**Push/pull toggle clamp for fixtures**

**Who needs it and why**
- Toolrooms and small-batch shops build fixtures for drilling, welding, assembly and inspection.
- They need a hand clamp whose plunger moves in a straight line and locks both extended and retracted, so that one clamp can push or pull on the work.

**What it must do**
- Stroke: at least 25 mm.
- Hold 1.2 kN in either lock without permanent set, with the hand off the handle and the fixture vibrating.
- Build 1.2 kN of clamping force with no more than 150 N at the grip.
- Survive the same 150 N leaned on the handle at either end of its travel.
- When unloaded, the handle stays where it is left, in any mounting attitude.
- Duty: 300 strokes a day for two years, with occasional oiling.

**Size and mass**
- Footprint within 90 x 65 mm.
- Plunger axis no more than 20 mm above the mounting face.
- No more than 120 mm high when locked extended.
- 25 mm of finger room under the whole grip when locked extended.
- No more than 0.4 kg; several clamps ride on a fixture that is lifted by hand.

**What it fits**
- The plunger takes the shops' M8 spindles, with at least 16 mm of thread.
- It bolts down with M6 bolts; the hole pattern is free.
- It stands with its rear flush with a fixture's edge, or on a riser. The space behind and below that edge is free.

**Environment**
- Indoor workshop: chips, dust, coolant mist, oily hands.

**Volume and cost**
- 30,000 a year.
- Factory cost of about €5, assembled. It is replaced when worn, not repaired.

# The design

**What the clamp has to survive**

The brief asks for 1.2 kN both ways. I size the load path for 1.5 kN, a quarter more. The second load case is the hand: 150 N at the middle of the grip, 103 mm from the handle's pivot, puts 15.5 N m on whichever stop the handle rests against.

I call the pivots A (handle to base), B (handle to links) and C (links to plunger).

**Getting 25 mm of stroke and two locks**

1. **A slider-crank that passes centre at both ends.**
   - A cam locks by friction only on a slope of about 1 in 10. A 25 mm rise then needs 250 mm of cam face, or 80 mm of mean radius over half a turn. That breaks the 90 mm footprint, since the cam's pivot would stand up to 92 mm behind the plunger.
   - A rack and pinion gives enough force, but needs a separate latch.
   - The crank locks itself twice with the same pieces.

2. **Crank 14 mm, links 26 mm, swing 190 degrees.** The stroke is 28 mm. B stops 0.84 mm past the line A to C when extended, and 0.79 mm past it when retracted, so the load presses the linkage onto its stops. With this plunger tail, links of 25 mm would drive it into the root of the pivot lug.

3. **Force.** At 5 degrees before centre the working arm is 14 x sin 5° x (1 + 14/26) = 1.9 mm. Friction of 0.2 on the three 5.88 mm journals adds about 1.8 mm. A hand at 103 mm then gains about 28 to 1, where the brief needs 8. So 54 N at the grip already makes 1.5 kN, and 150 N would make 4.2 kN if the spindle is set too long. How far it may be set has to be worked out before release and told to the user.

4. **Handle leaning forward at 35 degrees.** An upright handle of this length would stand 151 mm high. Leaning, the closed clamp is 101 mm high. A flatter handle would take away finger room.

**A low base without a casting**

5. **Two pressed angles, welded back to back.** An iron casting with 6 mm flanges would add about 65 g (3,100 mm² of flange x 3 mm extra x 7.1 g/cm³), and would need its bolt holes drilled. At 30,000 a year and €5, a progressive die wins. Each half is 3 mm S355 strip, and the two webs form a 6 mm spine.

6. **Plunger axis at 17 mm, A at 16 mm.** A web that stands two thicknesses past its bend forms well, so ahead of the push stop it is blanked 11.5 mm high and milled afterwards. I estimate a peak of 225 MPa at the lug's foot under a 1.5 kN pull, against a yield of 355 MPa; this is still to be tested.

7. **Barrel and slideway.** The barrel is 19 mm of 18 x 12 mm tube, welded into a milled saddle. In mid-stroke the links slope at up to 30 degrees and, on the way out, press the plunger's tail down. The spine's top, 0.05 mm under the bore, takes that force, so the plunger does not cock in the short barrel.

**Stops that a hand cannot wreck**

8. **Push stop.** The links' rear eyes land on the spine at 10.5 mm. This land and A are on the same flat web, with no bend between them.

9. **Pull stop.** The links arch over the lug and land on it just ahead of its top. On its own, this stop would let 150 N at the grip lever the plunger up with about 1.2 kN, by my estimate, and strain the barrel's weld. So the lever has a toe that stands 0.4 mm behind the base and meets it about 2.4 degrees later (0.4/9.5 rad). I estimate that C then sees 700 N at most.

**Pivots that wear slowly and cost little**

10. **Riveted bushes.** Each pivot is a 4 mm rivet that draws both cheeks tight onto a hardened bush, 5.88 mm across and 6 mm long. The bush is the journal, so the soft rivet does not wear.
    - Rivet shear: 1,500 / (2 x 12.6) = 60 MPa.
    - Highest bush pressure from the work, in the 4.8 mm lug: 1,500 / (5.88 x 4.8) = 53 MPa.
    - Screws and nuts would allow repair, which nobody asks for.

11. **Wave washers at A.** One on each side of the lug centres the handle and gives it drag. I estimate 220 N mm, against about 70 N mm from the handle's weight.

**How each piece is made**

- **Base halves:** progressive die, S355. A is reamed, and the slideway, saddle and lug faces are milled, after the halves are welded. This asks for one thickness and holes clear of the bend.
- **Barrel:** parted from drawn S235 tube, which welds well. The bore is reamed after welding.
- **Plunger:** C45 bright bar, turned, tapped, flatted, cross drilled and ground to 11.92 mm. Plating leaves about 0.05 mm of play.
- **Links:** 2.5 mm C45 strip, left and right, joggled in the die. They sit apart on the plunger's tail and together between the side plates. They are hardened and tempered because the arch bends under load.
- **Side plates:** 2.5 mm S355. One die makes both.
- **Lever:** blanked from 6 mm S355. Its 4.1 mm holes are narrower than it is thick, so they are drilled.
- **Bushes:** cold headed in C10C, case hardened, ground.
- **Grip:** injection moulded TPE, 0.6 mm tight on the lever.
- **Finish:** zinc on the strip parts, barrel and plunger, against coolant mist.

**Bought parts**

- Five solid rivets, DIN 660 4 x 16. The lever uses the same rivet as the pivots.
- Two wave washers, 6.2 x 10 x 0.4 mm.

**Order of assembly**

1. Pin the base halves through A, clamp them flat and weld. Ream A and mill the spine.
2. Weld the barrel into its saddle, ream the bore, plate.
3. Grease the bore and slideway. Feed the plunger in from the front; the lug bars the way from behind.
4. Put greased bushes into the lug and the plunger's tail. Rivet both links at C, arch upward.
5. Add the bush at B and the wave washers at A.
6. Lay on the side plates and lever, and set the remaining four rivets.
7. Push on the grip until it covers 57 mm of the lever, as set by a stop on the tool. The socket is 4 mm deeper than that, and a grip pushed home would leave only 23 mm of finger room.
8. Check drag, both locks and the toe's gap. Proof load samples.

**Check against the brief**

| Target | Verdict |
|---|---|
| Stroke 25 mm | Met: 28 mm |
| Hold 1.2 kN both ways | To be tested; sized for 1.5 kN |
| 1.2 kN from 150 N | To be tested; about 28 to 1 worked out, 8 needed |
| 150 N on either stop | To be tested, above all the barrel's weld |
| Handle stays put | To be tested |
| 300 strokes a day, two years | To be tested |
| Footprint 90 x 65 mm | Met: 77 x 55 mm on the mounting face |
| Axis within 20 mm | Met: 17 mm |
| Height 120 mm | Met: 101 mm |
| Finger room 25 mm | Not shown: 25.4 mm as drawn, over the barrel at the grip's mouth, but the 0.12 mm of play at A and at B can take 0.5 mm of it (0.12/14 x 63), and tolerances more. The grip must move about 2 mm further out on the lever, which adds 1.1 mm. A grip 6 mm longer at its mouth would leave 22 mm, since the lever climbs 6 x sin 35° = 3.4 mm over that length |
| Mass 0.4 kg | Met: about 0.31 kg (base halves 100 g, lever 73, plunger 56, the rest 80) |
| M8, 16 mm of thread | Met: 20 mm |
| M6 bolts | Met: four 6.6 mm holes, 33 x 40 mm apart |
| Rear flush with an edge | Met; the edge may reach 1 mm beyond the base |
| Workshop environment | To be tested; zinc, grease and an oil hole serve it |
| €5 | Not costed; pressed strip, one rivet size and no screws serve it |

**Weak spots I accept**

- 1.5 kN is a holding load, not one for unlimited life. The rear bolts sit 32 mm ahead of A, so the low spine bends under a pull.
- The toe's 0.4 mm gap must be held within about 0.15 mm, or the barrel's weld takes more of the hand's force. This stays open: the toe, the rivet holes of lever and side plates, the base's rear edge, and the links' arch and the lug's top where they meet still need tolerances that add up to this.
- On a flat plate with no edge behind it, the handle opens to only about 145 degrees. That gives 26 mm of stroke and no pull lock.
- A worn pivot means a new clamp.

design.py (build123d, millimetres) builds the pieces and their assembly, and ends with product, the parts list, where each made piece names the folder of its shop programs. Its other words: bodies: what moves as one, the first standing still; joins: how the copies of a body hold; joints: a tree, each at 0 in the pose drawn; holds_by: the pair that keeps a setting, or hand, or load; stops: copies that meet at the end of a range; loops: pins that close a linkage; order: each copy with the way it comes from, and how far; show: about six seconds of the product at work; stands: false if it is held, hung or bolted down; mounted: what a wall, door or bench holds; edge: stands at a table's edge; yearly: how many are made in a year; spec: the ratings, loads, sizes and flows of such a product; tolerances: datums, sizes and fits that matter, by piece.

FILE: design.py
"""Push/pull toggle clamp on a flange base, locked extended. Pivot A joins the handle to the base, B the handle to the links, C the links to the plunger."""
from math import acos, asin, cos, degrees, radians, sin, sqrt, tan

from build123d import *


# Linkage
AXIS_H = 17
DROP, DIP = 1, 2  # A lies under that axis and the crank dips, so B stands 0.8 past centre
CRANK, LINK = 14, 26  # A to B, B to C
SWING = 190  # from the push lock to the pull lock, again 0.8 past centre
PIVOT_D, EYE_R = 6, 5

# Base halves
STRIP, BEND_R, CORNER_R = 3, 2.5, 1.5
BASE_FRONT, BASE_REAR, BASE_W = -74, 3, 55
CUT_L, CUT_W, CUT_BACK = 36, 16, 4  # cut rear corners
BOLT_D, BOLT_FIRST, BOLT_PITCH = 6.6, 9, 33  # ISO 273 clearance for M6
BOLT_ROWS = 40
LUG_R, LUG_ROOT_R = 5.5, 5.4
LAND_FRONT, LAND_RAMP = -18, 3  # the spine steps down to the push stop
SLIDE_GAP = 0.05  # the spine's milled top lies so far under the bore, and bears the plunger's tail
SADDLE_R = 8  # the barrel lies on the two edges of this milled saddle
CHEEK_DEPTH, CHEEK_R = 1, 5  # the lug's faces are milled to below the land, for wave washers and side plates

# Barrel and plunger
BARREL_D, BARREL_L, BARREL_FRONT, BARREL_CHAMFER = 18, 19, -70, 1
BORE, BORE_CHAMFER, OIL_D = 12, 0.5, 3
PLUNGER_D = BORE - 0.08  # leaves 0.05 of play once both are plated
PLUNGER_L, NOSE_CHAMFER = 81, 0.8
TAIL_L, TAIL_W, TAIL_CHAMFER, FLAT_L = 5, 5.7, 2.5, 12  # past C, across the flats
THREAD_D, THREAD_PITCH, THREAD_L = 8, 1.25, 20  # ISO 261 M8 for the spindle
TAP_DRILL, TAP_DRILL_L, DRILL_POINT, THREAD_CHAMFER = 6.8, 25, 118, 0.3

# Links
PLATE_T = 2.5  # links and side plates
ARM_ANGLE = 40  # front arm to the line from C to B
ARCH_R, ARCH_AT = 8, (12, 7)  # back of the arch, from C
EAR_R, EAR_AT = 2.5, (-3, 2.5)  # front corner, from C
HOLLOW_R = 6.5
LANDING = 105  # it lands just ahead of the lug's top, so a pull cannot lever it off
JOGGLE_START, JOGGLE_ANGLE, JOGGLE_R = 6, 30, 1.5 * PLATE_T

# Handle
HANDLE_ANGLE, HANDLE_OFFSET = 35, 4  # the lever's centre line passes above A
NOTCH_R, NOTCH_X = 2, -6  # the side plate's hollow above A
CHIN_R, CHIN_AT = 2.5, (-28, 12.5)  # its front corner
LOBE_DROP, BLEND_R, BLEND_X = 1, 4, -8  # its lobe under B
LEVER_W, LEVER_T, LEVER_START, LEVER_L = 14, 6, 18.5, 110  # from A to the rear rivet, from there to the tip
HEEL = 3  # the top edge rounds off ahead of the rear rivet
TOE_R, TOE_DROP, TOE_GAP = 3, 9.5, 0.4  # the lever's toe backs up the pull stop: a firm hand closes its gap to the lug, which spares plunger and barrel
RELIEF, RELIEF_L, RAMP_L, RAMP_R = 2, 12, 5, 3  # room for the links' arch
GRIP_START, GRIP_L, GRIP_W, GRIP_T, GRIP_END = 53, 63, 23, 11, 2  # from the rear rivet; the mouth clears the barrel by 25 for the fingers
GRIP_EDGE_R, GRIP_MOUTH_R = 4.5, 1.5
VENT_D, VENT_FROM_TIP = 2.5, 3.5  # ahead of the lever's tip; lets the air out as the grip is pushed on
GRIP_SQUEEZE, GRIP_LEAD = 0.6, 0.8  # the socket is drawn as moulded, smaller than the lever, with a flared mouth

# Pivots: each rivet draws both cheeks tight onto a hardened bush, which is the journal
RIVET_D, RIVET_HOLE, RIVET_PITCH = 4, 4.1, 10.5
ROUND_HEAD = 7, 2.4
BUSH_D, BUSH_L, BUSH_CHAMFER = PIVOT_D - 0.12, LEVER_T, 0.1
WASHER_BORE, WASHER_D, WASHER_T, WASHER_FREE, WASHER_FITTED = 6.2, 10, 0.4, 0.75, 0.6  # wave washers at A: 230 N

# Worked out
PIVOT_H = AXIS_H - DROP
LAND_H = PIVOT_H - CRANK * sin(radians(DIP)) - EYE_R  # the links' rear eyes land on it
BEND_END = STRIP + BEND_R
WEB_H = BEND_END + 2 * STRIP  # as blanked and bent
SLIDE_H = AXIS_H - BORE / 2 - SLIDE_GAP
SADDLE_H = AXIS_H - sqrt(BARREL_D ** 2 / 4 - STRIP ** 2) + sqrt(SADDLE_R ** 2 - STRIP ** 2)  # its axis
BARREL_REAR = BARREL_FRONT + BARREL_L
LUG_W = BUSH_L - 2 * WASHER_FITTED
BOLTS = [(BASE_FRONT + BOLT_FIRST + i * BOLT_PITCH, -BOLT_ROWS / 2) for i in range(2)]
HANDLE_W = LEVER_T + 2 * PLATE_T
JOGGLE = BUSH_L / 2
RAMP = (JOGGLE - (2 * JOGGLE_R + PLATE_T) * (1 - cos(radians(JOGGLE_ANGLE)))) / sin(radians(JOGGLE_ANGLE))
MIN, MAX, CENTER = Align.MIN, Align.MAX, Align.CENTER


def linkage(swing):
    """B and C seen from A, and the links' slope, when the handle has swung back so far."""
    b = Vector(-CRANK, 0).rotate(Axis.Z, DIP - swing)
    slope = degrees(asin((b.Y - DROP) / LINK))
    return b, b - Vector(LINK, 0).rotate(Axis.Z, slope), slope


def on_lever(distance):
    """A point of the lever's centre line, so far ahead of the rear rivet, seen from A."""
    return Vector(-LEVER_START - distance, HANDLE_OFFSET).rotate(Axis.Z, -HANDLE_ANGLE)


B, C, LINK_SLOPE = linkage(0)
_, C_BACK, SLOPE_BACK = linkage(SWING)
STROKE = C_BACK.X - C.X
KNEE = SWING + SLOPE_BACK - LINK_SLOPE  # how far the links turn on B
LINK_B = Vector(LINK, 0).rotate(Axis.Z, -ARM_ANGLE)  # a link's own x runs from C along its front arm


def contour(*circles):
    """Arcs and tangents anticlockwise round circles (centre, radius); a negative radius is a hollow."""
    tangents = []
    for (p, r), (q, s) in zip(circles, circles[1:] + circles[:1]):
        p, q = Vector(p), Vector(q)
        out = (q - p).normalized().rotate(Axis.Z, -degrees(acos((r - s) / (q - p).length)))
        tangents.append((p + out * r, q + out * s))
    with BuildSketch() as sketch:
        with BuildLine():
            for (start, end), (following, _) in zip(tangents, tangents[1:] + tangents[:1]):
                Line(start, end)
                TangentArc(end, following, tangent=end - start)
        make_face()
    return sketch.sketch


def flange_outline():
    with BuildSketch() as flange:
        Polygon((BASE_FRONT, -BEND_END), (BASE_FRONT, -BASE_W / 2), (BASE_REAR - CUT_L, -BASE_W / 2),
                (BASE_REAR - CUT_BACK, CUT_W - BASE_W / 2), (BASE_REAR, -BEND_END), align=None)
        fillet(flange.vertices().sort_by(Axis.Y)[:3], CORNER_R)
    return flange.sketch


def web_outline():
    """Spine, land and rear lug, as blanked."""
    with BuildSketch() as web:
        Polygon((BASE_FRONT, BEND_END), (BASE_REAR, BEND_END), (BASE_REAR, PIVOT_H), (-LUG_R, PIVOT_H), (-LUG_R, LAND_H),
                (LAND_FRONT, LAND_H), (LAND_FRONT - LAND_RAMP, WEB_H), (BASE_FRONT, WEB_H), align=None)
        fillet(web.vertices().filter_by(lambda v: v.X < -LUG_R and v.Y > BEND_END), CORNER_R)
        with Locations((0, PIVOT_H)):
            Circle(LUG_R)
        fillet([web.vertices().sort_by_distance((x, LAND_H))[0] for x in (-LUG_R, BASE_REAR)], LUG_ROOT_R)
    return web.sketch


def make_base_near():
    with BuildPart() as base:
        extrude(flange_outline(), STRIP)
        with BuildSketch(Plane.YZ.offset(BASE_FRONT)):
            with Locations((-BEND_END, BEND_END)):
                Circle(BEND_END)
                Circle(BEND_R, mode=Mode.SUBTRACT)
                Rectangle(BEND_END, BEND_END, align=(MIN, MAX), mode=Mode.INTERSECT)
        extrude(amount=BASE_REAR - BASE_FRONT)
        with BuildSketch(Plane.XZ):
            add(web_outline())
            with Locations((0, PIVOT_H)):
                Circle(PIVOT_D / 2, mode=Mode.SUBTRACT)
        extrude(amount=STRIP)
        with Locations(*BOLTS):
            Hole(BOLT_D / 2)
        with Locations((LAND_FRONT, 0, SLIDE_H)):  # slideway
            Box(-BASE_FRONT, BASE_W, AXIS_H, align=(MAX, CENTER, MIN), mode=Mode.SUBTRACT)
        with BuildSketch(Plane.XY.offset(SADDLE_H)):  # saddle
            with Locations((BASE_FRONT, 0)):
                SlotCenterToCenter(2 * (BARREL_REAR - BASE_FRONT), 2 * SADDLE_R)
            split(bisect_by=Plane.XZ, keep=Keep.BOTTOM)
        revolve(axis=Axis((0, 0, SADDLE_H), (1, 0, 0)), mode=Mode.SUBTRACT)
        with BuildSketch(Plane.XY.offset(LAND_H - CHEEK_DEPTH)):  # the lug's face
            with Locations((0, -LUG_W / 2 - CHEEK_R)):
                SlotCenterToCenter(-2 * LAND_FRONT, 2 * CHEEK_R)
        extrude(amount=AXIS_H, mode=Mode.SUBTRACT)
    return base.part


def make_base_far():
    return mirror(make_base_near(), Plane.XZ)


def make_barrel():
    with BuildPart() as barrel:
        Cylinder(BARREL_D / 2, BARREL_L, align=(CENTER, CENTER, MIN))
        chamfer(barrel.edges().filter_by(GeomType.CIRCLE), BARREL_CHAMFER)
        Hole(BORE / 2)
        chamfer(barrel.edges().filter_by(GeomType.CIRCLE).sort_by(SortBy.RADIUS)[:2], BORE_CHAMFER)
        with Locations(Plane((BARREL_D / 2, 0, BARREL_L / 2), z_dir=(1, 0, 0))):
            Hole(OIL_D / 2, BARREL_D / 2)
    return barrel.part


def make_plunger():
    """The tail stands on z = 0."""
    r, floor = PLUNGER_D / 2, PLUNGER_L - TAP_DRILL_L
    with BuildPart() as plunger:
        with BuildSketch(Plane.XZ):
            Polygon((0, 0), (r - TAIL_CHAMFER, 0), (r, TAIL_CHAMFER), (r, PLUNGER_L - NOSE_CHAMFER), (r - NOSE_CHAMFER, PLUNGER_L),
                    (THREAD_D / 2 + THREAD_CHAMFER, PLUNGER_L), (THREAD_D / 2, PLUNGER_L - THREAD_CHAMFER),
                    (THREAD_D / 2, PLUNGER_L - THREAD_L), (TAP_DRILL / 2, PLUNGER_L - THREAD_L),
                    (TAP_DRILL / 2, floor), (0, floor - TAP_DRILL / 2 / tan(radians(DRILL_POINT / 2))), align=None)
        revolve(axis=Axis.Z)
        with GridLocations(0, TAIL_W + r, 1, 2):
            Box(BORE, r, FLAT_L, align=(CENTER, CENTER, MIN), mode=Mode.SUBTRACT)
        with Locations(Plane.XZ * Pos(0, TAIL_L)):
            Hole(PIVOT_D / 2)
    return plunger.part


def link_outline():
    hollow = Vector(LUG_R - HOLLOW_R, 0).rotate(Axis.Z, LANDING)  # seen from A, in the pull lock
    hollow = (hollow - C_BACK).rotate(Axis.Z, -SLOPE_BACK - ARM_ANGLE)
    arch, ear = (Vector(point).rotate(Axis.Z, -ARM_ANGLE) for point in (ARCH_AT, EAR_AT))
    return contour(((0, 0), EYE_R), (hollow, -HOLLOW_R), (LINK_B, EYE_R), (arch, ARCH_R), (ear, EAR_R))


def joggle_line():
    """The link's inner face, seen edge on: from beside the plunger's tail down to the middle plane."""
    with BuildLine(Plane.XZ) as line:
        Line((-LINK, JOGGLE), (JOGGLE_START, JOGGLE))
        down = JernArc((JOGGLE_START, JOGGLE), (1, 0), JOGGLE_R, -JOGGLE_ANGLE)
        ramp = Line(down @ 1, down @ 1 + (down % 1) * RAMP)
        level = JernArc(ramp @ 1, ramp % 1, JOGGLE_R + PLATE_T, JOGGLE_ANGLE)
        Line(level @ 1, level @ 1 + Vector(LINK, 0, 0))
    return line.wire()


def make_link_near():
    inner = Shell.extrude(Pos(Y=-LINK) * joggle_line(), (0, 2 * LINK, 0)) & extrude(link_outline(), 2 * JOGGLE, both=True)
    with BuildPart() as part:
        for face in inner.faces():
            thicken(face, PLATE_T, normal_override=(0, 0, 1))
        Hole(RIVET_HOLE / 2)
        with Locations(LINK_B):
            Hole(PIVOT_D / 2)
    return part.part


def make_link_far():
    return mirror(make_link_near(), Plane.XY)


def make_side_plate():
    with BuildPart() as plate:
        extrude(contour(((0, 0), EYE_R), ((NOTCH_X, EYE_R + NOTCH_R), -NOTCH_R), (on_lever(0), EYE_R),
                        (on_lever(HEEL), LEVER_W / 2), (on_lever(RIVET_PITCH), LEVER_W / 2), (CHIN_AT, CHIN_R),
                        ((-CRANK, -LOBE_DROP), EYE_R), ((BLEND_X, -EYE_R - BLEND_R), -BLEND_R)), PLATE_T)
        with Locations((0, 0), B, on_lever(0), on_lever(RIVET_PITCH)):
            Hole(RIVET_HOLE / 2)
    return plate.part


def lever_outline():
    """From the rear rivet toward -x."""
    r = LEVER_W / 2
    toe = Vector(BASE_REAR + TOE_GAP + TOE_R, -TOE_DROP).rotate(Axis.Z, SWING)  # seen from A
    toe = (toe - on_lever(0)).rotate(Axis.Z, HANDLE_ANGLE)
    return contour((toe, TOE_R), ((-HEEL, 0), r), ((r - LEVER_L, 0), r),
                   ((-RELIEF_L - RAMP_L, RAMP_R - r), RAMP_R), ((-RELIEF_L, RELIEF - r - RAMP_R), -RAMP_R))


def make_lever():
    with BuildPart() as lever:
        extrude(lever_outline(), LEVER_T)
        with Locations((0, 0), (-RIVET_PITCH, 0)):
            Hole(RIVET_HOLE / 2)
    return lever.part


def grip_body():
    """The mouth lies on x = 0, the tip toward -x."""
    with BuildPart() as body:
        with BuildSketch():
            SlotOverall(2 * GRIP_L, GRIP_W)
        extrude(amount=GRIP_T / 2, both=True)
        fillet(body.edges().filter_by(Plane.XY), GRIP_EDGE_R)
        split(bisect_by=Plane.YZ, keep=Keep.BOTTOM)
        fillet(body.faces().sort_by(Axis.X)[-1].edges(), GRIP_MOUTH_R)
    return body.part


def grip_socket():
    width, thickness = LEVER_W - GRIP_SQUEEZE, LEVER_T - GRIP_SQUEEZE
    with BuildPart() as socket:
        with BuildSketch():
            SlotOverall(2 * (GRIP_L - GRIP_END), width)
        extrude(amount=thickness / 2, both=True)
        with BuildSketch(Plane.YZ) as mouth:
            Rectangle(width + 2 * GRIP_LEAD, thickness + 2 * GRIP_LEAD)
        extrude(amount=GRIP_L)
        extrude(mouth.sketch, -2 * GRIP_LEAD, taper=30)
    return socket.part


def make_grip():
    with BuildPart() as grip:
        add(grip_body())
        add(grip_socket(), mode=Mode.SUBTRACT)
        with Locations((VENT_FROM_TIP - GRIP_L, 0)):
            Hole(VENT_D / 2)
    return grip.part


def make_bush():
    with BuildPart() as bush:
        Cylinder(BUSH_D / 2, BUSH_L, align=(CENTER, CENTER, MIN))
        chamfer(bush.edges().filter_by(GeomType.CIRCLE), BUSH_CHAMFER)
        Hole(RIVET_HOLE / 2)
    return bush.part


def make_wave_washer():
    # Drawn flat, at its fitted height
    with BuildPart() as washer:
        Cylinder(WASHER_D / 2, WASHER_FITTED, align=(CENTER, CENTER, MIN))
        Hole(WASHER_BORE / 2)
    return washer.part


def make_rivet():
    # As set, its head bearing on z = 0. Setting swells it to fill its holes; drawn at its catalogue size
    head_d, head_h = ROUND_HEAD
    with BuildPart() as rivet:
        with BuildSketch(Plane.XZ):
            with BuildLine():
                TangentArc((0, head_h), (head_d / 2, 0), tangent=(1, 0))
                Polyline((head_d / 2, 0), (RIVET_D / 2, 0), (RIVET_D / 2, -HANDLE_W), (head_d / 2, -HANDLE_W))
                TangentArc((0, -HANDLE_W - head_h), (head_d / 2, -HANDLE_W), tangent=(1, 0))
                Line((0, -HANDLE_W - head_h), (0, head_h))
            make_face()
        revolve(axis=Axis.Z)
    return rivet.part


def spot(point, y=0):
    """A point of the side view, seen from A, in the product's frame."""
    return point.X, y, PIVOT_H + point.Y


def upright(point, y=0, angle=0):
    """Stands a flat piece in the side view, its z toward the viewer."""
    return Pos(spot(point, y)) * Rot(X=90) * Rot(Z=angle)


def plated(material, *names):
    return {name: {"folder": name.lower().replace(" ", "_"), "material": material, "finish": "zinc steel"} for name in names}


A, FACE = Vector(0, 0), -HANDLE_W / 2

if __name__ == "__main__":
    assembly = Compound(children=[
        Location() * make_base_near(),  # Base near-1
        Location() * make_base_far(),  # Base far-1
        Location((BARREL_REAR, 0, AXIS_H), (0, -90, 0)) * make_barrel(),  # Barrel-1
        Location((C.X + TAIL_L, 0, AXIS_H), (0, -90, 0)) * make_plunger(),  # Plunger-1
        upright(C, 0, LINK_SLOPE + ARM_ANGLE) * make_link_near(),  # Link near-1
        upright(C, 0, LINK_SLOPE + ARM_ANGLE) * make_link_far(),  # Link far-1
        *[upright(A, y) * make_side_plate() for y in (-LEVER_T / 2, -FACE)],  # Side plate
        upright(on_lever(0), LEVER_T / 2, -HANDLE_ANGLE) * make_lever(),  # Lever-1
        upright(on_lever(GRIP_START), 0, -HANDLE_ANGLE) * make_grip(),  # Grip-1
        *[upright(p, BUSH_L / 2) * make_bush() for p in (A, B, C)],  # Bush
        *[upright(A, y) * make_wave_washer() for y in (-LUG_W / 2, BUSH_L / 2)],  # Wave washer
        *[upright(on_lever(d), FACE) * make_rivet() for d in (0, RIVET_PITCH)],  # Lever rivet
        *[upright(p, FACE) * make_rivet() for p in (A, B, C)],  # Pivot rivet
    ])

NEAR, FAR, ABOVE, ACROSS = [0, -1, 0], [0, 1, 0], [0, 0, 1], [0, 1, 0]
LINKS, HALVES = ([f"{name} {side}-1" for side in ("near", "far")] for name in ("Link", "Base"))
PLATES, WASHERS = ([f"{name}-{n}" for n in (1, 2)] for name in ("Side plate", "Wave washer"))
RIVET = {"bought": f"RIVET {RIVET_D}x{HANDLE_W:g}"}  # named by its grip; ordered as DIN 660 4 x 16. The orbital riveter's 6 kN fill the holes and spare the bush
product = {
    "name": "Push/pull toggle clamp",
    "yearly": 30000,
    "pieces": {
        **plated("structural steel S355", "Base near", "Base far", "Side plate", "Lever"),  # the cold-forming grade S355MC
        **plated("mild steel S235", "Barrel"),
        **plated("steel C45", "Plunger", "Link near", "Link far"),  # the links are hardened and tempered
        "Bush": {"folder": "bush", "material": "cold-heading steel C10C", "finish": "blackened steel"},  # case hardened and ground
        "Grip": {"folder": "grip", "material": "TPE", "finish": "#52404e plastic"},
        "Lever rivet": RIVET,
        "Pivot rivet": RIVET,
        "Wave washer": {"bought": f"wave washer {WASHER_BORE} x {WASHER_D} x {WASHER_T}, free height {WASHER_FREE}", "material": "spring steel", "finish": "zinc steel"},
    },
    "bodies": {
        "base": [*HALVES, "Barrel-1"],
        "handle": [*PLATES, *WASHERS, "Lever-1", "Grip-1", "Lever rivet-1", "Lever rivet-2", "Pivot rivet-1", "Pivot rivet-2", "Bush-1", "Bush-2"],
        "links": [*LINKS, "Pivot rivet-3", "Bush-3"],
        "plunger": ["Plunger-1"],
    },
    "joins": [
        [*HALVES, "weld"],  # pinned through A and clamped flat: a spot weld under the lug, then MIG in the groove under the spine; the bead is not drawn
        *[["Barrel-1", half, "weld"] for half in HALVES],  # resistance welded into the saddle, whose edges are the projections, on a mandrel that lies on the slideway
        ["Grip-1", "Lever-1", "press"],  # stretched over the lever
    ],
    "joints": [
        # In each lock the load holds the handle past centre against its stop; without a load the wave washers hold it
        {"name": "swing", "type": "hinge", "on": "base", "moves": "handle", "at": spot(A), "axis": ACROSS, "range": [0, SWING], "holds_by": [WASHERS[0], HALVES[0]]},
        {"name": "knee", "type": "hinge", "on": "handle", "moves": "links", "at": spot(B), "axis": ACROSS, "range": [-KNEE, 0]},
        {"name": "stroke", "type": "slide", "on": "base", "moves": "plunger", "at": [BARREL_FRONT, 0, AXIS_H], "axis": [1, 0, 0],
         "range": [-0.05, STROKE + 0.02]},  # the dead centres lie just outside the locks
    ],
    "loops": [{"between": ["links", "plunger"], "at": spot(C), "axis": ACROSS}],
    "stops": [{"joint": "swing", "at": 0, "between": [LINKS[0], HALVES[0]]},  # the rear eyes on the land
              {"joint": "swing", "at": SWING, "between": [LINKS[0], HALVES[0]]}],  # the hollows on the lug
    "order": [
        {"put": [HALVES[0]]},
        {"put": [HALVES[1]], "from": FAR, "travel": 20},
        {"put": ["Barrel-1"], "from": ABOVE, "travel": 20},
        {"put": ["Plunger-1"], "from": [-1, 0, 0], "travel": 50},  # bore and slideway are greased first (lithium grease, NLGI 2)
        {"put": ["Bush-1", "Bush-3"], "from": NEAR, "travel": 35},  # all three bushes are greased too
        {"put": [LINKS[0]], "from": NEAR, "travel": 35},
        {"put": [LINKS[1]], "from": FAR, "travel": 35},
        {"put": ["Pivot rivet-3"], "from": NEAR, "travel": 40},
        {"put": ["Bush-2", WASHERS[0]], "from": NEAR, "travel": 35},
        {"put": [WASHERS[1]], "from": FAR, "travel": 35},
        {"put": [PLATES[0]], "from": NEAR, "travel": 35},
        {"put": ["Lever-1"], "from": FAR, "travel": 35},
        {"put": [PLATES[1]], "from": FAR, "travel": 35},
        {"put": ["Pivot rivet-1", "Pivot rivet-2", "Lever rivet-1", "Lever rivet-2"], "from": NEAR, "travel": 40},
        {"put": ["Grip-1"], "from": [-cos(radians(HANDLE_ANGLE)), 0, sin(radians(HANDLE_ANGLE))], "travel": 80},
    ],
    "show": [{"move": {"swing": SWING}, "seconds": 2.5}, {"move": {"swing": SWING}, "seconds": 0.5}, {"move": {"swing": 0}, "seconds": 2.5}],
    "stands": False,
    "mounted": HALVES,
    "edge": [1, 0, BASE_REAR + 1],  # the base stands at a fixture's edge or on a riser, which may reach 1 further; the open handle hangs over it
    "tolerances": {
        "Barrel": {"features": [{"at": [0, 0, BARREL_L / 4], "size": "H7"}]},
        "Plunger": {"features": [{"at": [PLUNGER_D / 2, 0, PLUNGER_L / 2], "size": "h7", "ra": 0.4}]},
        "Bush": {"features": [{"at": [BUSH_D / 2, 0, BUSH_L / 2], "size": "h8"}, {"at": [RIVET_D / 2 + 0.5, 0, BUSH_L], "place": 0.15}]},
        # What sets the locks: A, the land and the slideway; the links' centres
        **{f"Base {name}": {"features": [{"at": [0, side, PIVOT_H], "size": "H8", "position": 0.1},
                                         {"at": [-CRANK, side, LAND_H], "place": 0.1},
                                         {"at": [C.X, side, SLIDE_H], "place": 0.04}]} for name, side in (("near", -1), ("far", 1))},
        **{f"Link {name}": {"datums": [[LINK_B.X, LINK_B.Y + EYE_R - 1, 0], [0, 0, side * (JOGGLE + 1)]],
                            "features": [{"at": [LINK_B.X, LINK_B.Y, side], "size": "H10", "position": 0.1}]} for name, side in (("near", 1), ("far", -1))},
    },
    "spec": {
        "work": [{"drive": "swing", "by": "hand", "out": "stroke", "travel": round(STROKE), "newtons": 1500}],  # the force is reached only near the locks
        "loads": [{"on": "Plunger-1", "newtons": 1500, "way": [1, 0, 0], "at": [C.X + TAIL_L - PLUNGER_L, 0, AXIS_H]}],  # and as much pull when retracted
        "mates": [["Plunger-1", "M8"]],
    },
}
